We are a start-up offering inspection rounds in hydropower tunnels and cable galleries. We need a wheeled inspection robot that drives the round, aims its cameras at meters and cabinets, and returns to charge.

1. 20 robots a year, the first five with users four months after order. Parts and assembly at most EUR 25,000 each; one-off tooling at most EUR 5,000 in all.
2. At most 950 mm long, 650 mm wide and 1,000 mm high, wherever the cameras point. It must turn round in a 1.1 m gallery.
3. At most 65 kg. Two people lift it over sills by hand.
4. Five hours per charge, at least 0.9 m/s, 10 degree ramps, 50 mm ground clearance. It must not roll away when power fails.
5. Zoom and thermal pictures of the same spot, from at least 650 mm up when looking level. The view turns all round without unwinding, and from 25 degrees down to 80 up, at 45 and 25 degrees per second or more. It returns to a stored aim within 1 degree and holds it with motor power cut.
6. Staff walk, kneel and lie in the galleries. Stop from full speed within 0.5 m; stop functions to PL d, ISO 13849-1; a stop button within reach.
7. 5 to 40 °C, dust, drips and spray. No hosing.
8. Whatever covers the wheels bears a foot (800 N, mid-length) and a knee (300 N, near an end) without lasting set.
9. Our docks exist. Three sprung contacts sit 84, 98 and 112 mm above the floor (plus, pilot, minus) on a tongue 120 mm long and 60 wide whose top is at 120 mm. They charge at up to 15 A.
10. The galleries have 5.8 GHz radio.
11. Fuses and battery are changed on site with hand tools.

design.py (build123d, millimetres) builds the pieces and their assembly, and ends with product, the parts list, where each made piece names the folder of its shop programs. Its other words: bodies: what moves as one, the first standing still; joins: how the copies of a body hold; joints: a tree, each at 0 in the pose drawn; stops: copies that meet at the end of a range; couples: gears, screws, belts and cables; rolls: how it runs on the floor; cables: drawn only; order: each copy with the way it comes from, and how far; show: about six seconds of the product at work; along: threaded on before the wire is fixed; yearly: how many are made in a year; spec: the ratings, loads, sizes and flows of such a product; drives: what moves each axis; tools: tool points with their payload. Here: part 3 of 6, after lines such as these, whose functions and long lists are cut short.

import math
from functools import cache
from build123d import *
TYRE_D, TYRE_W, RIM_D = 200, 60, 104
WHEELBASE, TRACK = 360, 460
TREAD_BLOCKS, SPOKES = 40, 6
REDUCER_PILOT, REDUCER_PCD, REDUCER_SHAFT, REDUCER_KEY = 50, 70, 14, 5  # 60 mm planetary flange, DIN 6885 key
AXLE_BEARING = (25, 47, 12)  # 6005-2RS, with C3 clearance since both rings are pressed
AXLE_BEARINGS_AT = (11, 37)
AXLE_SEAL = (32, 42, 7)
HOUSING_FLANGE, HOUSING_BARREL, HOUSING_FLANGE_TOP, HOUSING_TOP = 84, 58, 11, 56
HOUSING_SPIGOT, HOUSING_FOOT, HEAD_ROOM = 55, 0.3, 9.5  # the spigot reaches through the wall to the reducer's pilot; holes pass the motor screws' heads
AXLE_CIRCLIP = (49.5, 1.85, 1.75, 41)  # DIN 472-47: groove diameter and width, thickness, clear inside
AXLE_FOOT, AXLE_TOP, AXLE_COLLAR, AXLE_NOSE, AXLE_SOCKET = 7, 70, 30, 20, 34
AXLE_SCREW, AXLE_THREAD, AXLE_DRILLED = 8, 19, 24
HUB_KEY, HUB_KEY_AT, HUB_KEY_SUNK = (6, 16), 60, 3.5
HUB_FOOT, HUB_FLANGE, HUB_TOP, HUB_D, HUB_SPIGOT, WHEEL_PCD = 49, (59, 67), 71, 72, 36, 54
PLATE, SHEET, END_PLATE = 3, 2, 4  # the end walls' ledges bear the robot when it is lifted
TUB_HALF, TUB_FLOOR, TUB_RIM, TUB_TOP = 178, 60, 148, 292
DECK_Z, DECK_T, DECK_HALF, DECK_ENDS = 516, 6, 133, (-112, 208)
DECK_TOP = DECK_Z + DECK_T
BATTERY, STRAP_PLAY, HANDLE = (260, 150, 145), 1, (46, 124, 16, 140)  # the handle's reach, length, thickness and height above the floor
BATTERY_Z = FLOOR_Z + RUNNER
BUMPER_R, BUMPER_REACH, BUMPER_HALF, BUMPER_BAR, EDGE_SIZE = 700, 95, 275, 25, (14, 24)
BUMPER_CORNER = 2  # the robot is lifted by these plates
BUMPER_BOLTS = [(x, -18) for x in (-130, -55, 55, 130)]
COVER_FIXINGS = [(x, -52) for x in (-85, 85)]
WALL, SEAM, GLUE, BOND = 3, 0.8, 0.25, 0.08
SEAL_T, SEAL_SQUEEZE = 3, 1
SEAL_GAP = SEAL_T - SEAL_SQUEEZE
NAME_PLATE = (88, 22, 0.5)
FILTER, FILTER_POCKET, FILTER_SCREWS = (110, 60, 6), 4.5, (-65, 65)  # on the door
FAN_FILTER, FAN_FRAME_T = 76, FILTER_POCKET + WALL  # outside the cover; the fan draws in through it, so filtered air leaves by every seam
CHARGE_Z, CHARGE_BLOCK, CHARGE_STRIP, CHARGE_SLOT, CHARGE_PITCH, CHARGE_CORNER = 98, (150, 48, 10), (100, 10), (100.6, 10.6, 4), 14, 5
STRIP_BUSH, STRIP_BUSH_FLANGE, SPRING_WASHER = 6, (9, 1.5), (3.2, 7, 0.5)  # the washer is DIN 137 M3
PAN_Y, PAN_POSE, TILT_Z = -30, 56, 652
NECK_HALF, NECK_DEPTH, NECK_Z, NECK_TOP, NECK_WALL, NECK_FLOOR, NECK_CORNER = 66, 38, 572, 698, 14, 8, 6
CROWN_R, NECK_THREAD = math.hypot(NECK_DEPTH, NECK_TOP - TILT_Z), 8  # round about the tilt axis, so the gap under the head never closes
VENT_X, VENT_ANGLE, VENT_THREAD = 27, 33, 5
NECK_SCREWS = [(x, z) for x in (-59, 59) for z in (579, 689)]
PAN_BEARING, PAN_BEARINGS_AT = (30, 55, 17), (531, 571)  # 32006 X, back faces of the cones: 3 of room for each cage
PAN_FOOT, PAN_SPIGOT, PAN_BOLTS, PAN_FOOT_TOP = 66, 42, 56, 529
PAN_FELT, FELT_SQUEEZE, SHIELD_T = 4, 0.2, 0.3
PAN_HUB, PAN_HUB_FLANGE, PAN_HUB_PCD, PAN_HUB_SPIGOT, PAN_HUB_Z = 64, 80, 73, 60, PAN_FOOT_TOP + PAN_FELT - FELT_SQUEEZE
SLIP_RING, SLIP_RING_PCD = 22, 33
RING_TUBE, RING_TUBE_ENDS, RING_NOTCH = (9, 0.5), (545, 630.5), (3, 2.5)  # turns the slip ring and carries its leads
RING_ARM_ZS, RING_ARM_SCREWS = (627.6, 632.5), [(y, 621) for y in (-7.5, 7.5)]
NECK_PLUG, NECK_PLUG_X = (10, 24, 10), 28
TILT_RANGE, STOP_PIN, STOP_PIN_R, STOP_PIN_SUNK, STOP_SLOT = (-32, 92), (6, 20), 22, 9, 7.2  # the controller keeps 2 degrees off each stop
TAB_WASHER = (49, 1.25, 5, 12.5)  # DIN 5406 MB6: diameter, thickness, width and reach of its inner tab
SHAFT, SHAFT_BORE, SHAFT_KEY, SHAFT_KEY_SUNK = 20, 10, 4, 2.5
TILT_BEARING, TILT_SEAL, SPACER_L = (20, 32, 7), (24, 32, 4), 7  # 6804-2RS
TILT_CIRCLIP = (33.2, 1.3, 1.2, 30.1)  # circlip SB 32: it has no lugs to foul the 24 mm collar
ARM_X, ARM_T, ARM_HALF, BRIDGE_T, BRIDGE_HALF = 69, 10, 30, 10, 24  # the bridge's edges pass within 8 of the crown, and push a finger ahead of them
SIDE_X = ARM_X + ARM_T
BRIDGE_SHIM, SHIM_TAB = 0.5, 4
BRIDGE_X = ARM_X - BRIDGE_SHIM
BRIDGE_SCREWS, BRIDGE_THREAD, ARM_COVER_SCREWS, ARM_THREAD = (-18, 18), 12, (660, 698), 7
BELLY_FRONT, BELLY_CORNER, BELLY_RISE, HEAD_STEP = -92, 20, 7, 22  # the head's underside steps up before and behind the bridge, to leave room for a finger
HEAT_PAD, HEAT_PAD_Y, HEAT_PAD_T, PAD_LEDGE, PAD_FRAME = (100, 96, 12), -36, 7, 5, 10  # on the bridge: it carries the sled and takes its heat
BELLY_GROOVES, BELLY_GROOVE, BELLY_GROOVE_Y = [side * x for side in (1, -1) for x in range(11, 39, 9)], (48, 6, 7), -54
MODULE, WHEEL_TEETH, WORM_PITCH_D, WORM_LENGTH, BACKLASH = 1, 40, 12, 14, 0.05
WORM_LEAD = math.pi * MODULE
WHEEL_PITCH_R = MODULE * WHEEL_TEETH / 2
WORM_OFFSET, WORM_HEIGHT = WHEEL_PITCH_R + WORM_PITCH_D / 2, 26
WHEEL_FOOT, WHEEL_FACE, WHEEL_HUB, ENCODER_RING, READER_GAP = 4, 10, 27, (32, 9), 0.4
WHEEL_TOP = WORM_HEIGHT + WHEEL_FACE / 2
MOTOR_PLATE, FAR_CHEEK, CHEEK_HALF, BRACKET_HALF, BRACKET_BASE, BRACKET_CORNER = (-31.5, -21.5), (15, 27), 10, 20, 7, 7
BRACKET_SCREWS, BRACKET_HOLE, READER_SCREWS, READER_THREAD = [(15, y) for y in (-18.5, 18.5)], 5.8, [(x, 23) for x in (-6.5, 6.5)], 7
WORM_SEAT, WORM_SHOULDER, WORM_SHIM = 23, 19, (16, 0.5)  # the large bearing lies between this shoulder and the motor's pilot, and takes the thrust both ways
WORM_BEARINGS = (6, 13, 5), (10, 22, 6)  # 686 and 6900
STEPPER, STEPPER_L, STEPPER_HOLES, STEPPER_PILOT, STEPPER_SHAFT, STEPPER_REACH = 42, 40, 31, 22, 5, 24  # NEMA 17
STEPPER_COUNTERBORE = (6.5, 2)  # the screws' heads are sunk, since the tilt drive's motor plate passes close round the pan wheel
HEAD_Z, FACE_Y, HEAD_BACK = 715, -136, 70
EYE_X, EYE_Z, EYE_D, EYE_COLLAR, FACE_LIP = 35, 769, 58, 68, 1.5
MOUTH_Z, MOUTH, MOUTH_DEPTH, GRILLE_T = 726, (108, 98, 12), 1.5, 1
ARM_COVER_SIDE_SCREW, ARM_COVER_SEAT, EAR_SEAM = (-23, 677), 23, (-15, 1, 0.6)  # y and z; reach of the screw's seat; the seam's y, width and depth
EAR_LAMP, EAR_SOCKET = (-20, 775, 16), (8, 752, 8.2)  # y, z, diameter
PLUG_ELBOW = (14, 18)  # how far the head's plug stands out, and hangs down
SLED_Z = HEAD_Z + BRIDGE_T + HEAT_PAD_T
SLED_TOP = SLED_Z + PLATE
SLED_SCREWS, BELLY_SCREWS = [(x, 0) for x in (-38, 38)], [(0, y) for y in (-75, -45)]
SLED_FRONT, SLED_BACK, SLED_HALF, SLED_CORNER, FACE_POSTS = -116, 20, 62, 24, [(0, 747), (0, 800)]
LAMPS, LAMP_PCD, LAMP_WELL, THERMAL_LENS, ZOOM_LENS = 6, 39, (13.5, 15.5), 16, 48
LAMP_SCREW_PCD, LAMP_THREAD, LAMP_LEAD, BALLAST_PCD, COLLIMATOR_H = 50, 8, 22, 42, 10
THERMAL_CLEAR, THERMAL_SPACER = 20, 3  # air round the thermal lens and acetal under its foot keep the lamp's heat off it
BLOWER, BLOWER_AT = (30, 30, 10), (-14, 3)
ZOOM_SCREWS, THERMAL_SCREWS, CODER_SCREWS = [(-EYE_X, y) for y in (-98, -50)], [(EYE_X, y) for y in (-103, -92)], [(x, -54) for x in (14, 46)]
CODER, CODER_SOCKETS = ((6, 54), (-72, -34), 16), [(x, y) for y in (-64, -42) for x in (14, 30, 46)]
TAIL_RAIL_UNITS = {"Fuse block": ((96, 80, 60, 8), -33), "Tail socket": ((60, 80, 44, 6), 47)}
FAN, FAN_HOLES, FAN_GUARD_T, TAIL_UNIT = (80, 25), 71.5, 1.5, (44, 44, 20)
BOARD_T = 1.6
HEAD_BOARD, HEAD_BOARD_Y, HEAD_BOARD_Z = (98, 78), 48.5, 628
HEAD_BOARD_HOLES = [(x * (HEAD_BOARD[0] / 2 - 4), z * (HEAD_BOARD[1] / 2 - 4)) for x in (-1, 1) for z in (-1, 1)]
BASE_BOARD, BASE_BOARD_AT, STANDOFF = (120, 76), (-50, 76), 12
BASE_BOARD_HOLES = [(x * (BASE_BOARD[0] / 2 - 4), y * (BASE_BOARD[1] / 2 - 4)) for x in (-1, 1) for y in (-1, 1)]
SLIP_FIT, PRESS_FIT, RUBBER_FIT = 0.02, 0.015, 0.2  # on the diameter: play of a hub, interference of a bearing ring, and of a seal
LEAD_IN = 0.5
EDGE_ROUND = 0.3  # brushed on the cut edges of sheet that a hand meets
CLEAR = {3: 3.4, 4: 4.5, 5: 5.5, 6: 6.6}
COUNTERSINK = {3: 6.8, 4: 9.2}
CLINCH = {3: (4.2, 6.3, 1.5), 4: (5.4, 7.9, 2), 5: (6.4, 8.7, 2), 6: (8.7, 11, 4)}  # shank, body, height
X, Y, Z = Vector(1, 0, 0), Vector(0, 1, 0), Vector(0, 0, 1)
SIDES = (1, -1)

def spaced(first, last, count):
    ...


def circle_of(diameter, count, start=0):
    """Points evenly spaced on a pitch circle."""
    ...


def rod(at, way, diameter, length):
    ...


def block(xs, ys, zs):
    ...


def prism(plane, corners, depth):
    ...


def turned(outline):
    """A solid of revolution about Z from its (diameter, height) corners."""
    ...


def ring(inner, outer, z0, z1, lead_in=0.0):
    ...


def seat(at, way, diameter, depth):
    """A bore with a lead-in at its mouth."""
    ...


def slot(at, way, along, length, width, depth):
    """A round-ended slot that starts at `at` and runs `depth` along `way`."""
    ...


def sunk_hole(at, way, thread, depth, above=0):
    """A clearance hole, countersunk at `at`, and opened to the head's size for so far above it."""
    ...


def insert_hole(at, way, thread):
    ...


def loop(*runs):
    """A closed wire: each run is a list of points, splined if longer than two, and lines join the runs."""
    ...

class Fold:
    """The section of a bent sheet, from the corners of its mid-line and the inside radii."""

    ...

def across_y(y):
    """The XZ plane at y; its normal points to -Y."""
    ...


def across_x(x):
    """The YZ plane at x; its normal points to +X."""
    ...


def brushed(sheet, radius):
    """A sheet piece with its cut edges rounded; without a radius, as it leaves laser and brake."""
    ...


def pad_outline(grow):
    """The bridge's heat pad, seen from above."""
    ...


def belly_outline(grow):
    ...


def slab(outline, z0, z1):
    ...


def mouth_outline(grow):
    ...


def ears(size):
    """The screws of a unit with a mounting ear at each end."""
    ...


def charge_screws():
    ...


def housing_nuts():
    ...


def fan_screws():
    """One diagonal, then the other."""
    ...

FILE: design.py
def make_fan_frame():
    """Two screws hold it; it covers the heads of the other two, which hold the fan."""
    with BuildPart() as frame:
        with BuildSketch():
            RectangleRounded(FAN[0] + 8, FAN[0] + 8, 7)
            Circle(FAN_FILTER / 2 - WALL, mode=Mode.SUBTRACT)
            Rectangle(FAN_FILTER, WALL)
            Rectangle(WALL, FAN_FILTER)
            with Locations(fan_screws()[:2]):
                Circle(CLEAR[4] / 2, mode=Mode.SUBTRACT)
        extrude(amount=FAN_FRAME_T)
        add([rod((0, 0, 0), Z, FAN_FILTER, FILTER_POCKET), *(rod((x, y, 0), Z, 9, WALL) for x, y in fan_screws()[2:])], mode=Mode.SUBTRACT)
    return frame.part


def make_name_plate():
    with BuildPart() as plate:
        with BuildSketch():
            RectangleRounded(*NAME_PLATE[:2], 2)
        extrude(amount=NAME_PLATE[2])
    return plate.part


# ---------------------------------------------------------------- bumpers and charging contacts

BUMPER_CENTRE = BUMPER_R - BUMPER_REACH
BUMPER_ANGLE = math.asin(BUMPER_HALF / BUMPER_R)


def bumper_arc(radius, angle):
    return radius * math.sin(angle), BUMPER_CENTRE - radius * math.cos(angle)


def bumper_end(angle):
    """The upright plane through the arc's centre and one of its ends."""
    return Plane(origin=(0, BUMPER_CENTRE, 0), x_dir=(-math.sin(angle), -math.cos(angle), 0), z_dir=(-math.cos(angle), math.sin(angle), 0))


@cache
def make_bumper_plate(edge=EDGE_ROUND):
    tip = bumper_arc(BUMPER_R, BUMPER_ANGLE)
    with BuildPart() as plate:
        with BuildSketch():
            with BuildLine():
                ThreePointArc((-tip[0], tip[1]), bumper_arc(BUMPER_R, 0), tip)
                Polyline(tip, (tip[0] - 12, -12), (190, -4), (-190, -4), (12 - tip[0], -12), (-tip[0], tip[1]))
            make_face()
            fillet(vertices(), BUMPER_CORNER)
            with Locations(BUMPER_BOLTS):
                Circle(CLEAR[6] / 2, mode=Mode.SUBTRACT)
            with Locations(COVER_FIXINGS):
                Circle(CLEAR[4] / 2, mode=Mode.SUBTRACT)
        extrude(amount=PLATE)
    return brushed(plate.part, edge)


def make_bumper_bar(edge=EDGE_ROUND):
    radius = BUMPER_R + PLATE / 2
    with BuildPart() as bar:
        with BuildSketch(bumper_end(BUMPER_ANGLE)):
            with Locations((radius, PLATE - BUMPER_BAR / 2)):
                Rectangle(PLATE, BUMPER_BAR)
        revolve(axis=Axis((0, BUMPER_CENTRE, 0), Z), revolution_arc=2 * math.degrees(BUMPER_ANGLE))
    return brushed(bar.part, edge)


def make_switch_edge():
    (deep, high), angle = EDGE_SIZE, BUMPER_ANGLE + 0.004
    with BuildPart() as edge:
        with BuildSketch(bumper_end(angle)):
            with Locations((BUMPER_R + PLATE + 0.1 + deep / 2, PLATE - 1.5 - high / 2)):
                Rectangle(deep, high)
            fillet(vertices().group_by(Axis.X)[-1], 10)
        revolve(axis=Axis((0, BUMPER_CENTRE, 0), Z), revolution_arc=2 * math.degrees(angle))
    return edge.part


def strip_screws():
    return [(x * (CHARGE_STRIP[0] / 2 - 10), k * CHARGE_PITCH) for k in (-1, 0, 1) for x in SIDES]


def make_charge_block():
    length, height, thick = CHARGE_BLOCK
    with BuildPart() as holder:
        with BuildSketch():
            RectangleRounded(length, height, CHARGE_CORNER)
            with Locations(charge_screws()):
                Circle(CLEAR[4] / 2, mode=Mode.SUBTRACT)
            with Locations(strip_screws()):
                Circle(STRIP_BUSH / 2, mode=Mode.SUBTRACT)
        extrude(amount=thick)
        add([slot((0, k * CHARGE_PITCH, thick), -Z, X, *CHARGE_SLOT) for k in (-1, 0, 1)], mode=Mode.SUBTRACT)
    return holder.part


def make_charge_strip():
    with BuildPart() as strip:
        add(slot((0, 0, 0), Z, X, *CHARGE_STRIP, PLATE))
        with Locations([(x, 0, PLATE) for x, _ in strip_screws()[:2]]):
            CounterSinkHole(CLEAR[3] / 2, COUNTERSINK[3] / 2, counter_sink_angle=90)
    return strip.part


def make_strip_bush():  # strip, bush and cable lug are screwed together metal on metal
    (flange, thick), length = STRIP_BUSH_FLANGE, CHARGE_BLOCK[2] - CHARGE_SLOT[2]
    with BuildPart() as bush:
        add(turned([(3.2, -thick), (flange, -thick), (flange, 0), (STRIP_BUSH - 0.1, 0), (STRIP_BUSH - 0.1, length - 0.3), (STRIP_BUSH - 0.7, length), (3.2, length)]))
    return bush.part


# ---------------------------------------------------------------- wheel drive, along +Z from the reducer's face

def keyway(width, reach, z0, z1):
    return block((0, reach), (-width / 2, width / 2), (z0, z1))


def motor_screws():
    """They hold the gearmotor on the wall while the housing is off."""
    return circle_of(REDUCER_PCD, 2, 45)


def housing_screws():
    return circle_of(REDUCER_PCD, 2, 135) + housing_nuts()


def make_axle_housing():
    outer, seat_end, groove = AXLE_BEARING[1] - PRESS_FIT, AXLE_BEARINGS_AT[1] + AXLE_BEARING[2], AXLE_BEARINGS_AT[0]
    groove_d, groove_w = AXLE_CIRCLIP[:2]
    with BuildPart() as housing:
        add(turned([(REDUCER_PILOT + 1, HOUSING_FOOT), (HOUSING_SPIGOT - 1, HOUSING_FOOT), (HOUSING_SPIGOT, HOUSING_FOOT + 0.5), (HOUSING_SPIGOT, PLATE),
                    (HOUSING_FLANGE, PLATE), (HOUSING_FLANGE, HOUSING_FLANGE_TOP), (HOUSING_BARREL, HOUSING_FLANGE_TOP),
                    (HOUSING_BARREL, HOUSING_TOP - 1), (HOUSING_BARREL - 2, HOUSING_TOP), (AXLE_SEAL[1] + 1, HOUSING_TOP), (AXLE_SEAL[1], HOUSING_TOP - 0.5),
                    (AXLE_SEAL[1], seat_end), (outer, seat_end), (outer, groove), (groove_d, groove), (groove_d, groove - groove_w), (outer, groove - groove_w),
                    (outer, 6.5), (outer + 1, 6), (REDUCER_PILOT, 6), (REDUCER_PILOT, HOUSING_FOOT + 0.5)]))
        for places, d in ((housing_screws(), CLEAR[5]), (motor_screws(), HEAD_ROOM)):
            with Locations([(x, y, HOUSING_FLANGE_TOP) for x, y in places]):
                Hole(d / 2)
    return housing.part


AXLE_KEY_REACH, HUB_KEY_REACH = REDUCER_SHAFT / 2 + 2.3, AXLE_NOSE / 2 + 2.8
AXLE_RELIEF = (AXLE_SOCKET - 6, 19.4)


def make_axle():
    journal, (relief, relief_d) = AXLE_BEARING[0] + PRESS_FIT, AXLE_RELIEF
    with BuildPart() as axle:
        add(turned([(REDUCER_SHAFT + 1, AXLE_FOOT), (AXLE_COLLAR, AXLE_FOOT), (AXLE_COLLAR, AXLE_BEARINGS_AT[0]), (journal, AXLE_BEARINGS_AT[0]), (journal, HUB_FOOT - 1.2),
                    (journal - 1.4, HUB_FOOT - 0.5), (AXLE_NOSE, HUB_FOOT - 0.5), (AXLE_NOSE, AXLE_TOP - 0.7), (AXLE_NOSE - 1.4, AXLE_TOP), (AXLE_SCREW, AXLE_TOP),
                    (AXLE_SCREW, AXLE_TOP - AXLE_THREAD), (0, AXLE_TOP - AXLE_THREAD), (0, AXLE_SOCKET), (relief_d, AXLE_SOCKET), (relief_d, relief), (REDUCER_SHAFT, relief), (REDUCER_SHAFT, AXLE_FOOT + 0.5)]))
        add(keyway(REDUCER_KEY, AXLE_KEY_REACH, AXLE_FOOT, relief), mode=Mode.SUBTRACT)
        add(slot((AXLE_NOSE / 2 - HUB_KEY_SUNK, 0, HUB_KEY_AT), X, Z, HUB_KEY[1], HUB_KEY[0] - PRESS_FIT, 6), mode=Mode.SUBTRACT)  # P9 keyseat
    return axle.part


def make_axle_spacer():
    with BuildPart() as spacer:
        add(ring(AXLE_BEARING[0] + 0.2, AXLE_COLLAR, AXLE_BEARINGS_AT[0] + AXLE_BEARING[2], AXLE_BEARINGS_AT[1], 0.5))
    return spacer.part


def make_hub():
    (low, high), nose = HUB_FLANGE, AXLE_SEAL[0]
    with BuildPart() as hub:
        add(turned([(AXLE_NOSE + 1, HUB_FOOT), (nose - 2, HUB_FOOT), (nose, HUB_FOOT + 1), (nose, low), (HUB_D, low), (HUB_D, high), (HUB_SPIGOT, high), (HUB_SPIGOT, HUB_TOP - 0.5),
                    (HUB_SPIGOT - 1, HUB_TOP), (AXLE_NOSE + SLIP_FIT, HUB_TOP), (AXLE_NOSE + SLIP_FIT, HUB_FOOT + 0.5)]))
        add(keyway(HUB_KEY[0], HUB_KEY_REACH, HUB_FOOT, HUB_TOP), mode=Mode.SUBTRACT)
        with Locations([(x, y, high) for x, y in circle_of(WHEEL_PCD, 4, 45)]):
            Hole(3)
    return hub.part


WHEEL_MIDDLE = TRACK / 2 - (TUB_HALF - PLATE)


@cache
def make_tyre():
    r, w, bead = TYRE_D / 2, TYRE_W / 2, RIM_D / 2
    with BuildPart() as tyre:
        with BuildSketch(Plane.XZ.shift_origin((0, 0, WHEEL_MIDDLE))):
            with BuildLine():
                Line((bead, -w + 6), (bead, w - 6))
                for side in SIDES:
                    ThreePointArc((bead, side * (w - 6)), (r - 26, side * w), (r - 9, side * (w - 4)))
                    ThreePointArc((r - 9, side * (w - 4)), (r - 4.5, side * (w - 8)), (r - 2, side * (w - 14)))
                ThreePointArc((r - 2, 14 - w), (r, 0), (r - 2, w - 14))
            make_face()
            with Locations([(r, across) for across in (-14, -5, 5, 14)]):
                Rectangle(8, 2, mode=Mode.SUBTRACT)
        revolve(axis=Axis.Z)
        with PolarLocations(r - 2, TREAD_BLOCKS):
            with Locations([(0, 0, WHEEL_MIDDLE + side * (w - 8)) for side in SIDES]):
                Box(11, 2.5, 11, mode=Mode.SUBTRACT)
    return tyre.part


@cache
def make_wheel_rim():
    inner, outer, disc = WHEEL_MIDDLE - TYRE_W / 2 + 6, WHEEL_MIDDLE + TYRE_W / 2 - 6, HUB_FLANGE[1]
    with BuildPart() as rim:
        add(turned([(RIM_D - 8, inner - 3), (RIM_D, inner - 3), (RIM_D, outer + 3), (RIM_D - 8, outer + 3), (RIM_D - 12, HUB_TOP), (HUB_SPIGOT + 0.2, HUB_TOP), (HUB_SPIGOT + 0.2, disc), (RIM_D - 8, disc)]))
        with Locations([(x, y, HUB_TOP) for x, y in circle_of(WHEEL_PCD, 4, 45)]):
            Hole(CLEAR[6] / 2)
        with BuildSketch(Plane.XY.offset(disc)):
            Circle(RIM_D / 2 - 7)
            Circle(WHEEL_PCD / 2 + 6, mode=Mode.SUBTRACT)
            with PolarLocations(RIM_D / 4, SPOKES):
                Rectangle(RIM_D / 2, 7, mode=Mode.SUBTRACT)
        extrude(amount=HUB_TOP - disc, mode=Mode.SUBTRACT)
    return rim.part


MOTOR_PLUGS = (38, 0, -88), (28, 0, -143)  # phases and brake; encoder


def make_gearmotor():  # reducer, motor, brake and encoder
    with BuildPart() as motor:
        for z0, z1, corner in ((-14, 0, 3), (-58, -46, 3), (-114, -60, 9)):
            with BuildSketch(Plane.XY.offset(z0)):
                Rectangle(60, 60)
                chamfer(vertices(), corner)
            extrude(amount=z1 - z0)
        add([rod((0, 0, -60), Z, 58, 48), rod((0, 0, -136), Z, 56, 22), rod((0, 0, -150), Z, 44, 14), rod((0, 0, 0), Z, REDUCER_PILOT - 0.02, 5)])
        add([block((x - 12, x), (-half, half), (z - half, z + half)) for (x, _, z), half in zip(MOTOR_PLUGS, (8, 5))])
        add(rod((0, 0, 5), -Z, 17.1, 20), mode=Mode.SUBTRACT)
        add([rod((x, y, 0), -Z, 5, 12) for x, y in circle_of(REDUCER_PCD, 4, 45)], mode=Mode.SUBTRACT)
    return motor.part


def make_gearmotor_shaft():  # with its key
    with BuildPart() as shaft:
        add(turned([(0, -14.9), (17, -14.9), (17, 6), (REDUCER_SHAFT - 0.02, 6), (REDUCER_SHAFT - 0.02, 29.5), (REDUCER_SHAFT - 1, 30), (0, 30)]))
        add(slot((4, 0, 18), X, Z, 20, REDUCER_KEY - 0.03, 5))
    return shaft.part


# ---------------------------------------------------------------- pan and tilt

NECK_INSIDE, NECK_FLOOR_Z = NECK_HALF - NECK_WALL, NECK_Z + NECK_FLOOR
NECK_ROOF_Z = NECK_TOP - 4
TILT_SEAT, TILT_BORE = NECK_HALF - TILT_SEAL[2] - TILT_BEARING[2], TILT_BEARING[1] - PRESS_FIT
STACK_TOP = WHEEL_TOP + ENCODER_RING[1]
WHEEL_KEY, WHEEL_KEY_AT = 28, 24
CABLE_SLOT = (24, 30, 8)  # middle, length, width
TILT_MIDDLE, TILT_SWING = math.radians(sum(TILT_RANGE) / 2), TILT_RANGE[1] - TILT_RANGE[0]
STOP_PIN_AT = -STOP_PIN_R * math.sin(TILT_MIDDLE), TILT_Z - STOP_PIN_R * math.cos(TILT_MIDDLE)
STOP_ARC = TILT_SWING - math.degrees((STOP_SLOT - STOP_PIN[0]) / STOP_PIN_R)  # between the centres of the slot's round ends
VENT_WAY = Z.rotate(Axis.X, VENT_ANGLE)
VENT_AT = Vector(VENT_X, 0, TILT_Z) + VENT_WAY * CROWN_R


def pan_hub_screws():
    return circle_of(PAN_HUB_PCD, 4, 45)

@cache
def make_neck():
    with BuildPart() as neck:
        with BuildSketch(Plane.YZ):
            with BuildLine():
                Polyline((-NECK_DEPTH, NECK_TOP), (-NECK_DEPTH, NECK_Z), (NECK_DEPTH, NECK_Z), (NECK_DEPTH, NECK_TOP))
                ThreePointArc((NECK_DEPTH, NECK_TOP), (0, TILT_Z + CROWN_R), (-NECK_DEPTH, NECK_TOP))
            make_face()
        extrude(amount=NECK_HALF, both=True)
        with BuildSketch(Plane.XZ):
            with Locations((0, (NECK_FLOOR_Z + NECK_ROOF_Z) / 2)):
                RectangleRounded(2 * NECK_INSIDE, NECK_ROOF_Z - NECK_FLOOR_Z, NECK_CORNER)
        extrude(amount=NECK_DEPTH, both=True, mode=Mode.SUBTRACT)
        add(seat((0, 0, NECK_Z), Z, PAN_HUB_SPIGOT, NECK_FLOOR), mode=Mode.SUBTRACT)
        add([rod((x, y, NECK_Z), Z, 4, NECK_FLOOR) for x, y in pan_hub_screws()], mode=Mode.SUBTRACT)
        for side in SIDES:
            add([seat((side * NECK_HALF, 0, TILT_Z), X * -side, TILT_BORE, NECK_WALL), rod((side * TILT_SEAT, 0, TILT_Z), X * -side, *TILT_CIRCLIP[:2])], mode=Mode.SUBTRACT)
            add([rod((x, side * NECK_DEPTH, z), Y * -side, 3, NECK_THREAD) for x, z in NECK_SCREWS], mode=Mode.SUBTRACT)
            add(rod((side * NECK_HALF, *STOP_PIN_AT), X * -side, STOP_PIN[0], NECK_WALL), mode=Mode.SUBTRACT)
        add([rod((NECK_HALF, y, z), -X, CLEAR[3], NECK_WALL) for y, z in RING_ARM_SCREWS], mode=Mode.SUBTRACT)
        add(rod(VENT_AT, -VENT_WAY, VENT_THREAD, NECK_WALL), mode=Mode.SUBTRACT)
        # Wide holes let the worm brackets shift; both meshes are set on the bench
        for x, y in BRACKET_SCREWS:
            add(rod((WORM_OFFSET + x, y, NECK_Z), Z, BRACKET_HOLE, NECK_FLOOR), mode=Mode.SUBTRACT)
            add(rod((-NECK_HALF, y, TILT_Z - WORM_OFFSET - x), X, BRACKET_HOLE, NECK_WALL), mode=Mode.SUBTRACT)
    return neck.part


SHAFT_KEY_REACH = SHAFT / 2 + 1.8


def key_seat(at, length):
    return slot((SHAFT / 2 - SHAFT_KEY_SUNK, 0, at), X, Z, length, SHAFT_KEY, 5)


PAN_THREADS = (570, 580), (NECK_FLOOR_Z + STACK_TOP - 1, NECK_FLOOR_Z + STACK_TOP + 7)  # M30 x 1.5 and M20 x 1
PAN_CUPS = PAN_BEARINGS_AT[0] + PAN_BEARING[2], PAN_BEARINGS_AT[1] - PAN_BEARING[2]
SLIP_RING_ROOM, SLIP_RING_THREAD = 32, 7
RING_TUBE_BORE = RING_TUBE[0] - 2 * RING_TUBE[1]
TAB_SLOT = (575, 16, TAB_WASHER[2] + 0.1, TAB_WASHER[3] - 0.2)  # middle, length, width, radius of its floor


def make_pan_shaft():
    journal, (_, step), (_, top) = PAN_BEARING[0], *PAN_THREADS
    shoulder = NECK_FLOOR_Z + WHEEL_FOOT
    with BuildPart() as shaft:
        add(turned([(SLIP_RING + 0.3, DECK_Z), (PAN_SPIGOT - 1, DECK_Z), (PAN_SPIGOT, DECK_Z + 0.5), (PAN_SPIGOT, DECK_TOP), (PAN_FOOT, DECK_TOP), (PAN_FOOT, PAN_FOOT_TOP), (36, PAN_FOOT_TOP),
                    (36, PAN_BEARINGS_AT[0]), (journal + PRESS_FIT, PAN_BEARINGS_AT[0]), (journal + PRESS_FIT, PAN_CUPS[0]), (journal, PAN_CUPS[1]), (journal, step - 1), (journal - 2, step),
                    (24, step), (24, shoulder), (SHAFT, shoulder), (SHAFT, top - 0.8), (SHAFT - 1.6, top),
                    (SHAFT_BORE, top), (SHAFT_BORE, DECK_Z + SLIP_RING_ROOM), (SLIP_RING + 0.3, DECK_Z + SLIP_RING_ROOM)]))
        add([key_seat(NECK_FLOOR_Z + WHEEL_KEY_AT, WHEEL_KEY), slot((TAB_SLOT[3], 0, TAB_SLOT[0]), X, Z, *TAB_SLOT[1:3], 5)], mode=Mode.SUBTRACT)
        add([rod((x, y, DECK_TOP), Z, 5, PAN_FOOT_TOP - DECK_TOP) for x, y in circle_of(PAN_BOLTS, 4, 45)], mode=Mode.SUBTRACT)
        add([rod((x, y, DECK_Z), Z, 3, SLIP_RING_THREAD) for x, y in circle_of(SLIP_RING_PCD, 3)], mode=Mode.SUBTRACT)
    return shaft.part


PAN_FLANGE_Z, PAN_HUB_BORE, PAN_CUP_SEAT = NECK_Z - 6, 49, PAN_BEARING[1] - 3 * PRESS_FIT  # turning cups sit tight in aluminium


def make_pan_hub():
    cup, (low, high), top = PAN_CUP_SEAT, PAN_CUPS, NECK_Z + 4
    with BuildPart() as hub:
        add(turned([(cup + 1, PAN_HUB_Z), (PAN_HUB, PAN_HUB_Z), (PAN_HUB, PAN_FLANGE_Z), (PAN_HUB_FLANGE, PAN_FLANGE_Z), (PAN_HUB_FLANGE, NECK_Z), (PAN_HUB_SPIGOT - 0.04, NECK_Z),
                    (PAN_HUB_SPIGOT - 0.04, top - 0.5), (PAN_HUB_SPIGOT - 1, top), (cup + 1, top), (cup, top - 0.5), (cup, high), (PAN_HUB_BORE, high), (PAN_HUB_BORE, low), (cup, low), (cup, PAN_HUB_Z + 0.5)]))
        add([rod((x, y, PAN_FLANGE_Z), Z, CLEAR[4], 6) for x, y in pan_hub_screws()], mode=Mode.SUBTRACT)
    return hub.part


def make_pan_seal():
    with BuildPart() as seal:
        add(ring(PAN_BEARING[1] + 1, PAN_HUB, PAN_FOOT_TOP, PAN_FOOT_TOP + PAN_FELT))
    return seal.part


TILT_END = SIDE_X + 7
TILT_KEYS = [(WHEEL_KEY_AT - NECK_INSIDE, WHEEL_KEY), *((side * (ARM_X + ARM_T / 2), ARM_T) for side in SIDES)]


def make_tilt_shaft():
    end, left, collar = TILT_END, STACK_TOP - NECK_INSIDE, TILT_SEAL[0]
    with BuildPart() as shaft:
        add(turned([(SHAFT_BORE, -end), (SHAFT - 1.6, -end), (SHAFT, 0.8 - end), (SHAFT, left), (collar, left), (collar, TILT_SEAT), (SHAFT, TILT_SEAT), (SHAFT, end - 0.8), (SHAFT - 1.6, end), (SHAFT_BORE, end)]))
        add([key_seat(*key) for key in TILT_KEYS], mode=Mode.SUBTRACT)
        add(slot((0, 0, CABLE_SLOT[0]), -X, Z, *CABLE_SLOT[1:], 15), mode=Mode.SUBTRACT)
    return shaft.part


def make_tilt_spacer():
    with BuildPart() as spacer:
        add(ring(SHAFT + 0.05, TILT_SEAL[0], 0, SPACER_L, 0.5))
    return spacer.part


ARM_LENGTH = HEAD_Z + BRIDGE_T - TILT_Z


def stop_slot():
    """The neck's stop pin runs in it."""
    with BuildSketch(mode=Mode.PRIVATE) as track:
        SlotArc(Edge.make_circle(STOP_PIN_R, start_angle=-STOP_ARC / 2, end_angle=STOP_ARC / 2), STOP_SLOT)
    return track.sketch


def make_yoke_arm():
    with BuildPart() as arm:
        with BuildSketch():
            Circle(ARM_HALF)
            Rectangle(ARM_LENGTH, 2 * ARM_HALF, align=(Align.MAX, Align.CENTER))
            with Locations([(BRIDGE_T / 2 - ARM_LENGTH, y) for y in BRIDGE_SCREWS]):
                Circle(CLEAR[4] / 2, mode=Mode.SUBTRACT)
            add(stop_slot(), mode=Mode.SUBTRACT)
        extrude(amount=ARM_T)
        add([seat((0, 0, ARM_T), -Z, SHAFT + SLIP_FIT, ARM_T), keyway(SHAFT_KEY, SHAFT_KEY_REACH, 0, ARM_T)], mode=Mode.SUBTRACT)
        add([rod((TILT_Z - z, ARM_HALF, ARM_T / 2), -Y, 3, ARM_THREAD) for z in ARM_COVER_SCREWS], mode=Mode.SUBTRACT)
        add(rod((TILT_Z - ARM_COVER_SIDE_SCREW[1], ARM_COVER_SIDE_SCREW[0], 0), Z, 3, ARM_T), mode=Mode.SUBTRACT)
    return arm.part


def make_bridge():
    """The yoke's cross bar and the head's heat sink in one: a ribbed belly in the open air, and a pad that reaches up to the sled."""
    length, width, depth = BELLY_GROOVE
    with BuildPart() as bridge:
        Box(2 * BRIDGE_X, 2 * BRIDGE_HALF, BRIDGE_T, align=(Align.CENTER, Align.CENTER, Align.MIN))
        chamfer(bridge.edges().group_by(Axis.Z)[0], LEAD_IN)
        add(slab(belly_outline(0), BELLY_RISE, BRIDGE_T))
        add(slab(pad_outline(0), BRIDGE_T, BRIDGE_T + HEAT_PAD_T))
        add([slot((x, BELLY_GROOVE_Y, BELLY_RISE), Z, Y, length, width, depth) for x in BELLY_GROOVES], mode=Mode.SUBTRACT)
        add([sunk_hole((x, y, z), Z, 4, BRIDGE_T + HEAT_PAD_T) for places, z in ((SLED_SCREWS, 0), (BELLY_SCREWS, BELLY_RISE)) for x, y in places], mode=Mode.SUBTRACT)
        add([rod((side * BRIDGE_X, y, BRIDGE_T / 2), X * -side, 4, BRIDGE_THREAD) for side in SIDES for y in BRIDGE_SCREWS], mode=Mode.SUBTRACT)
    return bridge.part


def make_bridge_shim():
    with BuildPart() as shim:
        with BuildSketch():
            with Locations((0, -SHIM_TAB / 2)):
                Rectangle(2 * BRIDGE_HALF, BRIDGE_T + SHIM_TAB)
            with Locations([(y, BRIDGE_T / 2) for y in BRIDGE_SCREWS]):
                SlotCenterToCenter(BRIDGE_T, CLEAR[4], 90, mode=Mode.SUBTRACT)
        extrude(amount=BRIDGE_SHIM)
    return shim.part


WHEEL_OUTER_R, THROAT_R, HOB_R = WHEEL_PITCH_R + 1.5 * MODULE, WORM_PITCH_D / 2 - MODULE, WORM_PITCH_D / 2 + 1.25 * MODULE
WHEEL_BORE = [(SHAFT + 1, WHEEL_FOOT), (SHAFT + SLIP_FIT, WHEEL_FOOT + 0.5), (SHAFT + SLIP_FIT, WHEEL_TOP - 0.5), (SHAFT + 1, WHEEL_TOP)]


def flank_angle(radius, height, side):
    """Where the worm's thread, rolling through the wheel, leaves a flank at this radius and so far above the worm's axis."""
    angles = []
    for near in spaced(WORM_OFFSET - radius, math.sqrt(HOB_R ** 2 - height ** 2), 40):
        half = (WORM_LEAD / 2 + BACKLASH) / 2 + (WORM_PITCH_D / 2 - math.hypot(near, height)) * math.tan(math.radians(20))
        along = side * half + math.atan2(height, near) * WORM_LEAD / (2 * math.pi)
        reach = math.sqrt(max(radius ** 2 - (WORM_OFFSET - near) ** 2, 0))
        angles += [math.atan2(s, WORM_OFFSET - near) - (s - along) / WHEEL_PITCH_R for s in (reach, -reach)]
    return side * max(side * angle for angle in angles)


def tooth_gap(height):
    radii = spaced(WORM_OFFSET - math.sqrt(HOB_R ** 2 - height ** 2) + 0.1, WHEEL_OUTER_R + 0.2, 5)
    flank = lambda side: [Vector(r, 0, WORM_HEIGHT + height).rotate(Axis.Z, math.degrees(flank_angle(r, height, side))) for r in radii]
    return loop(flank(-1), flank(1)[::-1])


@cache
def make_worm_wheel():
    """Throated, so that it bears on the worm along lines: 240 MPa at 5 N m."""
    gap = Solid.make_loft([tooth_gap(height) for height in spaced(-WHEEL_FACE / 2 - 0.1, WHEEL_FACE / 2 + 0.1, 7)])
    with BuildPart() as wheel:
        add(turned([*WHEEL_BORE, (2 * WHEEL_OUTER_R, WHEEL_TOP), (2 * WHEEL_OUTER_R, WHEEL_TOP - WHEEL_FACE), (WHEEL_HUB, WHEEL_TOP - WHEEL_FACE), (WHEEL_HUB, WHEEL_FOOT)]))
        with Locations((0, 0, WORM_HEIGHT)):
            Torus(WORM_OFFSET, THROAT_R, mode=Mode.SUBTRACT)
        add([gap.rotate(Axis.Z, (k + 0.5) * 360 / WHEEL_TEETH) for k in range(WHEEL_TEETH)], mode=Mode.SUBTRACT)
        add(keyway(SHAFT_KEY, SHAFT_KEY_REACH, 0, 40), mode=Mode.SUBTRACT)
    return wheel.part


WORM_TIP, WORM_ROOT = WORM_PITCH_D + 2 * MODULE, WORM_PITCH_D - 2.5 * MODULE
WORM_GAP = WORM_LEAD / 2 - 2.5 * MODULE * math.tan(math.radians(20)) + BACKLASH / 2  # at the root
WORM_SET_SCREW, WORM_SOCKET, WORM_TURNS, WORM_NECK = 17, 22, 7, WORM_ROOT - 0.3
WORM_TOP, TIP_PLAY = WORM_SEAT + WORM_BEARINGS[1][2] - 0.5, 0.3
WORM_START, WORM_END, WORM_RUNOUT = -WORM_TURNS / 2 * WORM_LEAD, -FAR_CHEEK[0] - WORM_BEARINGS[0][2], (WORM_LENGTH + WORM_TIP - WORM_NECK) / 2
TIP_JOURNAL, MOTOR_JOURNAL = (bearing[0] - SLIP_FIT for bearing in WORM_BEARINGS)
WORM_OUTLINE = [(5, WORM_END), (TIP_JOURNAL, WORM_END + 0.5), (TIP_JOURNAL, TIP_PLAY - FAR_CHEEK[0]), (8, TIP_PLAY - FAR_CHEEK[0]), (8, -12), (WORM_NECK, -12), (WORM_NECK, -WORM_RUNOUT),
                (WORM_TIP, -WORM_LENGTH / 2), (WORM_TIP, WORM_LENGTH / 2), (WORM_NECK, WORM_RUNOUT), (WORM_NECK, 12), (12.5, 13), (12.5, WORM_SEAT),
                (MOTOR_JOURNAL, WORM_SEAT), (MOTOR_JOURNAL, WORM_TOP - 0.5), (9, WORM_TOP)]


@cache
def make_worm():
    end, start = WORM_OUTLINE[-1][1], WORM_START
    root, reach = WORM_ROOT / 2, (WORM_TIP - WORM_ROOT) / 2 + 0.1
    flare = WORM_GAP / 2 + reach * math.tan(math.radians(20))
    with BuildPart() as worm:
        add(turned([(0, WORM_OUTLINE[0][1]), *WORM_OUTLINE, (STEPPER_SHAFT, end), (STEPPER_SHAFT, end - WORM_SOCKET), (0, end - WORM_SOCKET)]))
        gap = Face(Wire.make_polygon([(root, 0, start - WORM_GAP / 2), (root + reach, 0, start - flare), (root + reach, 0, start + flare), (root, 0, start + WORM_GAP / 2)]))
        turn = Solid.sweep(gap, Wire([Edge.make_helix(WORM_LEAD, WORM_LEAD, root, (0, 0, start))]), is_frenet=True)
        for k in range(WORM_TURNS):
            add(Pos(0, 0, k * WORM_LEAD) * turn, mode=Mode.SUBTRACT)
        add(rod((0, 0, WORM_SET_SCREW), -X, 3, 8), mode=Mode.SUBTRACT)
    return worm.part


BRACKET_TOP, CHEEK_TOP, TIP_RELIEF = WORM_HEIGHT + BRACKET_HALF, WORM_HEIGHT + CHEEK_HALF, 10


def stepper_screws():
    return [(x * STEPPER_HOLES / 2, WORM_HEIGHT + z * STEPPER_HOLES / 2) for x in SIDES for z in SIDES]


def make_worm_bracket():
    (back, front), (near, far), (small, large) = MOTOR_PLATE, FAR_CHEEK, WORM_BEARINGS
    with BuildPart() as bracket:
        add(block((-CHEEK_HALF, BRACKET_HALF), (back, far), (0, BRACKET_BASE)))
        add(block((-BRACKET_HALF, BRACKET_HALF), MOTOR_PLATE, (0, BRACKET_TOP)))
        add(block((-CHEEK_HALF, CHEEK_HALF), FAR_CHEEK, (0, CHEEK_TOP)))
        fillet([e for e in bracket.edges().filter_by(Axis.Z) if (e.center() - Vector(-CHEEK_HALF, front, BRACKET_BASE / 2)).length < 1], BRACKET_CORNER)
        add([seat((0, back, WORM_HEIGHT), Y, large[1] - PRESS_FIT, -WORM_SEAT - back), rod((0, back, WORM_HEIGHT), Y, WORM_SHOULDER, front - back),
             seat((0, near, WORM_HEIGHT), Y, small[1] - PRESS_FIT, small[2]), rod((0, near, WORM_HEIGHT), Y, TIP_RELIEF, small[2] + 1)], mode=Mode.SUBTRACT)
        add([rod((x, back, z), Y, CLEAR[3], front - back) for x, z in stepper_screws()], mode=Mode.SUBTRACT)
        add([rod((x, front, z), -Y, *STEPPER_COUNTERBORE) for x, z in stepper_screws()], mode=Mode.SUBTRACT)
        add([rod((x, y, 0), Z, 5, BRACKET_BASE) for x, y in BRACKET_SCREWS], mode=Mode.SUBTRACT)
        add([rod((x, y, CHEEK_TOP), -Z, 3, READER_THREAD) for x, y in READER_SCREWS], mode=Mode.SUBTRACT)
    return bracket.part


def make_stepper():
    with BuildPart() as motor:
        for z0, z1, corner in ((-9, 0, 4), (9 - STEPPER_L, -9, 6), (-STEPPER_L, 9 - STEPPER_L, 4)):
            with BuildSketch(Plane.XY.offset(z0)):
                Rectangle(STEPPER, STEPPER)
                chamfer(vertices(), corner)
            extrude(amount=z1 - z0)
        add(ring(17, STEPPER_PILOT - 0.04, 0, 2))
        add([rod((0, 0, 0), -Z, STEPPER_SHAFT + 0.08, 30), *(rod((x, z - WORM_HEIGHT, 0), -Z, 3, 5) for x, z in stepper_screws())], mode=Mode.SUBTRACT)
    return motor.part


def make_stepper_shaft():
    with BuildPart() as shaft:
        add(rod((0, 0, -29.9), Z, STEPPER_SHAFT - 0.02, 29.9 + STEPPER_REACH))
        add(block((-3, -2), (-3, 3), (STEPPER_REACH - 15, STEPPER_REACH)), mode=Mode.SUBTRACT)
    return shaft.part


def make_encoder_ring():
    with BuildPart() as magnet:
        add(ring(SHAFT + SLIP_FIT, ENCODER_RING[0], WHEEL_TOP, STACK_TOP, 0.5))
        add(keyway(SHAFT_KEY + 0.1, SHAFT_KEY_REACH, 0, 50), mode=Mode.SUBTRACT)
    return magnet.part


def make_encoder_head():
    with BuildPart() as head:
        add([block(xs, ys, (CHEEK_TOP, CHEEK_TOP + 4)) for xs, ys in (((-14, CHEEK_HALF), FAR_CHEEK), ((-14, -8), (6, FAR_CHEEK[0])))])
        add(rod((-WORM_OFFSET, 0, CHEEK_TOP), Z, ENCODER_RING[0] + 2 * READER_GAP, 4), mode=Mode.SUBTRACT)
        add([rod((x, y, CHEEK_TOP), Z, CLEAR[3], 4) for x, y in READER_SCREWS], mode=Mode.SUBTRACT)
    return head.part


def make_slip_ring():
    with BuildPart() as stator:
        add(turned([(0, -6), (16, -6), (16, -2.5), (PAN_SPIGOT - 1, -2.5), (PAN_SPIGOT - 1, 0), (SLIP_RING, 0), (SLIP_RING, 28), (8.1, 28), (8.1, 24), (12.1, 24), (12.1, 4), (0, 4)]))
        add([rod((x, y, 0), -Z, CLEAR[3], 3) for x, y in circle_of(SLIP_RING_PCD, 3)], mode=Mode.SUBTRACT)
    return stator.part


def make_slip_ring_rotor():
    with BuildPart() as rotor:
        add([rod((0, 0, 4.1), Z, RING_TUBE_BORE - 0.1, 32), rod((0, 0, 4.1), Z, 12, 19.8)])
    return rotor.part


def ring_notch(play=0.0):
    (width, depth), top = RING_NOTCH, RING_TUBE_ENDS[1]
    return block((-6, 6), (play - width / 2, width / 2 - play), (top - depth + play, top + play))


def make_ring_tube():
    """It turns with the neck inside the pan shaft, so the leads in it touch nothing that stands still."""
    with BuildPart() as tube:
        add(ring(RING_TUBE_BORE, RING_TUBE[0], *RING_TUBE_ENDS))
        add(ring_notch(), mode=Mode.SUBTRACT)
    return tube.part


def make_ring_arm():
    """Two keys in its eye drive the tube, and a bell mouth leads the wires out."""
    (low, high), top, bore, play = RING_ARM_ZS, RING_TUBE_ENDS[1], RING_TUBE_BORE, 0.2
    socket = RING_TUBE[0] + 2 * play
    with BuildPart() as arm:
        add([rod((0, 0, low), Z, 15, high - low), block((0, NECK_INSIDE), (-4, 4), RING_ARM_ZS), block((NECK_INSIDE - 8, NECK_INSIDE), (-13, 13), (RING_ARM_SCREWS[0][1] - 5, high))])
        add(seat((0, 0, low), Z, socket, top + play - low) - ring_notch(play), mode=Mode.SUBTRACT)
        add(rod((0, 0, low), Z, bore, high - low), mode=Mode.SUBTRACT)
        fillet(min(arm.edges().filter_by(GeomType.CIRCLE).group_by(Axis.Z)[-1], key=lambda edge: edge.radius), 1.5)
        add([insert_hole((NECK_INSIDE, y, z), -X, 3) for y, z in RING_ARM_SCREWS], mode=Mode.SUBTRACT)
    return arm.part


def make_neck_plug():  # both halves, in their clip
    with BuildPart() as plug:
        Box(*NECK_PLUG, align=(Align.CENTER, Align.CENTER, Align.MAX))
    return plug.part


def make_neck_vent():
    with BuildPart() as vent:
        add(turned([(2, -6), (VENT_THREAD, -6), (VENT_THREAD, 0), (8, 0), (8, 1), (7, 1.6), (0, 1.6), (0, 0.5), (2, 0.5)]))
    return vent.part


# ---------------------------------------------------------------- inside the head

GLASS_T = 2
GLASS_Y = FACE_Y + FACE_LIP + SEAL_GAP
RING_Y = GLASS_Y + GLASS_T


def blower_screws():
    return [(BLOWER_AT[0] + side * (BLOWER[0] / 2 - 3), BLOWER_AT[1] + side * (BLOWER[1] / 2 - 3)) for side in SIDES]


def sled_holes():
    return ZOOM_SCREWS + CODER_SCREWS + blower_screws()


def lamp_lead():
    return EYE_X, EYE_Z + LAMP_LEAD


def lamp_screws():
    return circle_of(LAMP_SCREW_PCD, 2, 30)


def ballasts():
    """The lamp's two pairs of resistors, on the back of its board."""
    return circle_of(BALLAST_PCD, 2, 150)


def make_camera_sled():
    t, half, top = PLATE, SLED_HALF, FACE_POSTS[1][1] + 8
    with BuildPart() as sled:
        add(Fold([(SLED_BACK, SLED_Z + t / 2), (SLED_FRONT + t / 2, SLED_Z + t / 2), (SLED_FRONT + t / 2, top)], [t], t).strip(across_x(-half), 2 * half))
        for side in SIDES:
            add(prism(across_y(SLED_FRONT + t), [(side * half, top - SLED_CORNER), (side * half, top), (side * (half - SLED_CORNER), top)], t), mode=Mode.SUBTRACT)
        upright = [(-EYE_X, EYE_Z, ZOOM_LENS + 1), (EYE_X, EYE_Z, THERMAL_CLEAR), (*lamp_lead(), 12), *((x, z, CLEAR[3]) for x, z in FACE_POSTS),
                   *((EYE_X + x, EYE_Z + z, d) for places, d in ((lamp_screws(), CLEAR[3]), (ballasts(), 13)) for x, z in places)]
        add([rod((x, SLED_FRONT, z), Y, d, t) for x, z, d in upright], mode=Mode.SUBTRACT)
        add([sunk_hole((x, y, SLED_Z), Z, 3, t) for x, y in sled_holes() + THERMAL_SCREWS], mode=Mode.SUBTRACT)
        add([rod((x, y, SLED_Z), Z, CLINCH[4][0], t) for x, y in SLED_SCREWS + BELLY_SCREWS], mode=Mode.SUBTRACT)
    return sled.part


EYE_OUTER = EYE_D + 1.6


def make_lens_ring():  # holds the dark window on its seal
    with BuildPart() as holder:
        add(ring(ZOOM_LENS + 1, EYE_OUTER, 0, SLED_FRONT - RING_Y, 0.5))
    return holder.part


REFLECTOR_T = SLED_FRONT - BOARD_T - RING_Y


def make_reflector():
    with BuildPart() as reflector:
        add(ring(THERMAL_CLEAR, EYE_OUTER, 0, REFLECTOR_T, 0.5))
        with Locations((0, 0, REFLECTOR_T)):
            with PolarLocations(LAMP_PCD / 2, LAMPS):
                CounterSinkHole(LAMP_WELL[0] / 2, LAMP_WELL[1] / 2, counter_sink_angle=90)
        add([rod((x, y, 0), Z, 3, LAMP_THREAD) for x, y in lamp_screws()], mode=Mode.SUBTRACT)
    return reflector.part


def make_collimator():
    d = LAMP_WELL[0] - 0.1
    with BuildPart() as lens:
        add(turned([(0, 3.5), (6, 3.5), (6, 0), (7.5, 0), (d, COLLIMATOR_H - 1.5), (d, COLLIMATOR_H), (5, COLLIMATOR_H), (4, COLLIMATOR_H - 2), (0, COLLIMATOR_H - 2)]))
    return lens.part


def make_dark_window():
    with BuildPart() as glass:
        add(rod((0, 0, 0), Z, EYE_D + 1, GLASS_T))
    return glass.part


def make_lamp_window():
    with BuildPart() as glass:
        add(ring(THERMAL_LENS + 2.3, EYE_D + 1, 0, GLASS_T))
    return glass.part


def make_thermal_window():
    with BuildPart() as germanium:
        add(rod((0, 0, 0), Z, THERMAL_LENS + 2, GLASS_T))
    return germanium.part


def make_window_seal():
    with BuildPart() as seal:
        add(ring(EYE_D - 4, EYE_OUTER, 0, SEAL_T))
    return seal.part


def make_mouth_grille():
    with BuildPart() as grille:
        with BuildSketch():
            Polygon(*[(x, z - MOUTH_Z) for x, z in mouth_outline(-0.2)], align=None)
        extrude(amount=GRILLE_T)
    return grille.part


def camera_foot(screws, low, top):
    xs, ys = zip(*screws)
    return block((min(xs) - 7, max(xs) + 7), (min(ys) - 6, max(ys) + 6), (low, top))


def camera_taps(screws, low=SLED_TOP):
    return [rod((x, y, low), Z, 3, 8) for x, y in screws]


def make_zoom_camera():
    with BuildPart() as camera:
        with BuildSketch(across_y(-26)):
            with Locations((-EYE_X, EYE_Z)):
                Rectangle(50, 58)
            chamfer(vertices().group_by(Axis.Y)[-1], 8)
        extrude(amount=86)
        add([rod((-EYE_X, -112, EYE_Z), -Y, ZOOM_LENS, 18), camera_foot(ZOOM_SCREWS, SLED_TOP, EYE_Z)])
        add([rod((-EYE_X, -130, EYE_Z), Y, 36, 2), *camera_taps(ZOOM_SCREWS)], mode=Mode.SUBTRACT)
    return camera.part


THERMAL_FOOT = SLED_TOP + THERMAL_SPACER


def make_thermal_camera():
    with BuildPart() as camera:
        add([block((EYE_X - 13, EYE_X + 13), (-111, -84), (EYE_Z - 13, EYE_Z + 13)), rod((EYE_X, -111, EYE_Z), -Y, THERMAL_LENS, 19), camera_foot(THERMAL_SCREWS, THERMAL_FOOT, EYE_Z)])
        add(camera_taps(THERMAL_SCREWS, THERMAL_FOOT), mode=Mode.SUBTRACT)
    return camera.part


def make_thermal_spacer():
    with BuildPart() as spacer:
        add(camera_foot(THERMAL_SCREWS, 0, THERMAL_SPACER))
        add([rod((x, y, 0), Z, CLEAR[3], THERMAL_SPACER) for x, y in THERMAL_SCREWS], mode=Mode.SUBTRACT)
    return spacer.part


def make_head_blower():
    (length, width, height), (x, y) = BLOWER, BLOWER_AT
    with BuildPart() as blower:
        with BuildSketch(Plane.XY.offset(SLED_TOP)):
            with Locations(BLOWER_AT):
                RectangleRounded(length, width, 3)
        extrude(amount=height)
        add([rod((x, y, SLED_TOP + 2), Z, 18, height), block((x - 4, x + 11), (y - width / 2, y), (SLED_TOP + 2, SLED_TOP + height - 1.5))], mode=Mode.SUBTRACT)
        add(camera_taps(blower_screws()), mode=Mode.SUBTRACT)
    return blower.part


CODER_TOP = SLED_TOP + CODER[2]


def make_video_coder():
    with BuildPart() as coder:
        add(block(*CODER[:2], (SLED_TOP, CODER_TOP)))
        add([block((x - 4, x + 4), (y - 3, y + 3), (CODER_TOP - 3, CODER_TOP)) for x, y in CODER_SOCKETS], mode=Mode.SUBTRACT)
        add(camera_taps(CODER_SCREWS), mode=Mode.SUBTRACT)
    return coder.part


def make_microphone():
    with BuildPart() as microphone:
        Box(30, 9, 7, align=(Align.CENTER, Align.CENTER, Align.MIN))
    return microphone.part


def make_ear_lamp():
    d = EAR_LAMP[2]
    with BuildPart() as lamp:
        add(turned([(0, -10), (d - 0.4, -10), (d - 0.4, 0), (d + 3, 0), (d + 3, 2), (d - 4, 6), (0, 6)]))
    return lamp.part


def make_head_socket():  # M8 circular connector, IEC 61076-2-104
    with BuildPart() as socket:
        add(turned([(0, -10), (8, -10), (8, 0), (11, 0), (11, 2), (8, 2), (8, 8), (0, 8)]))
    return socket.part


def make_head_plug():  # angled, its lead toward +X
    out, down = PLUG_ELBOW
    with BuildPart() as plug:
        add([rod((0, 0, 2), Z, 10, out + 2.5), rod((0, 0, out), X, 7.5, down)])
        add(rod((0, 0, 2), Z, 8, 7), mode=Mode.SUBTRACT)
    return plug.part


# ---------------------------------------------------------------- boards, bare

def bare_board(size, holes):
    with BuildPart() as board:
        with BuildSketch():
            Rectangle(*size)
            with Locations(holes):
                Circle(1.6, mode=Mode.SUBTRACT)
        extrude(amount=BOARD_T)
    return board.part


def make_head_board():
    with BuildPart() as board:
        add(bare_board(HEAD_BOARD, HEAD_BOARD_HOLES))
    return board.part


def make_base_board():
    with BuildPart() as board:
        add(bare_board(BASE_BOARD, BASE_BOARD_HOLES))
    return board.part


def make_lamp_board():
    with BuildPart() as board:
        add(ring(THERMAL_LENS + 1, EYE_D, 0, BOARD_T))
        add([rod((x, y, 0), Z, 3.2, BOARD_T) for x, y in lamp_screws()], mode=Mode.SUBTRACT)
    return board.part



def make_unit(size, fins=0):
    """An electronics case with a mounting ear at each end, a row of keyed sockets on top, and cooling fins."""
    length, width, height = size
    with BuildPart() as unit:
        with BuildSketch():
            RectangleRounded(length, width, 3)
        extrude(amount=height)
        add(block((-length / 2 - 11, length / 2 + 11), (-width / 2 + 2, width / 2 - 2), (0, 2)))
        add([rod((x, y, 0), Z, CLEAR[4], 2) for x, y in ears(size)], mode=Mode.SUBTRACT)
        if fins:
            add([block((x - 2, x + 2), (-width / 2, width / 2 - 18), (height - 6, height)) for x in spaced(10 - length / 2, length / 2 - 10, fins)], mode=Mode.SUBTRACT)
        add([block((x - 5, x + 5), (width / 2 - 13, width / 2 - 5), (height - 4, height)) for x in sockets(size)], mode=Mode.SUBTRACT)
    return unit.part


def sockets(size):
    count = max(2, int(size[0] / 14))
    return spaced(10 - size[0] / 2, size[0] / 2 - 10, count)


def make_tail_unit():
    length, width, height = TAIL_UNIT
    with BuildPart() as unit:
        add([block((-length / 2, length / 2), (-width / 2, width / 2), (0, height)), block((-length / 2 - 11, length / 2 + 11), (-width / 2 + 2, width / 2 - 2), (0, 7))])
        add([rod((0, 0, 0), Z, 36, 3), *(rod((x, y, 0), Z, 4, 7) for x, y in ears(TAIL_UNIT))], mode=Mode.SUBTRACT)
    return unit.part


BATTERY_POLES, BATTERY_DATA = (8, -8), (-40, BATTERY[2] - 33)


def make_battery():
    length, width, height = BATTERY
    with BuildPart() as pack:
        with BuildSketch():
            RectangleRounded(length, width, 6)
        extrude(amount=height)
        add(block((-length / 2 - 8, -length / 2), (-18, 18), (height - 42, height - 24)))
        add([rod((-length / 2, y, BATTERY_DATA[1]), -X, 10, 12) for y in BATTERY_POLES])
        add(rod((-length / 2, *BATTERY_DATA), -X, 10, 10))  # M8 data socket
        reach, span, thick, high = HANDLE
        with BuildSketch(Plane.XY.offset(high - BATTERY_Z - thick / 2)):
            with Locations((-length / 2, 0)):
                RectangleRounded(2 * reach, span, 14)
                RectangleRounded(2 * reach - 24, span - 24, 6, mode=Mode.SUBTRACT)
        extrude(amount=thick)
    return pack.part


def make_rail(length, screw_x, thread):
    with BuildPart() as rail:
        half = [(13.5, 0), (13.5, 6.5), (17.5, 6.5), (17.5, 7.5), (12.5, 7.5), (12.5, 1)]
        add(prism(across_x(-length / 2), half + [(-y, z) for y, z in reversed(half)], length))
        add([rod((side * screw_x, 0, 0), Z, CLEAR[thread], 1) for side in SIDES], mode=Mode.SUBTRACT)
    return rail.part


def terminals(size, row):
    width, depth, height, count = size
    return [(width * (k + 0.5 - count / 2) / count, row * (depth / 2 - 8), 0.65 * height - 5) for k in range(count)]


def make_rail_unit(size):
    width, depth, height, _ = size
    half = [(17.5, 7.5), (17.5, 6.5), (17, 6.5), (17.6, 4.5), (19, 4.5), (19, 7.5), (depth / 2, 7.5), (depth / 2, 0.65 * height), (depth / 2 - 16, 0.65 * height), (depth / 2 - 16, height)]
    with BuildPart() as unit:
        add(prism(across_x(-width / 2), half + [(-y, z) for y, z in reversed(half)], width))
        add([rod(at, Z, min(9, width / size[3] - 2), 5) for row in (-1, 1) for at in terminals(size, row)], mode=Mode.SUBTRACT)
    return unit.part


SOCKET_SIZE = TAIL_RAIL_UNITS["Tail socket"][0]
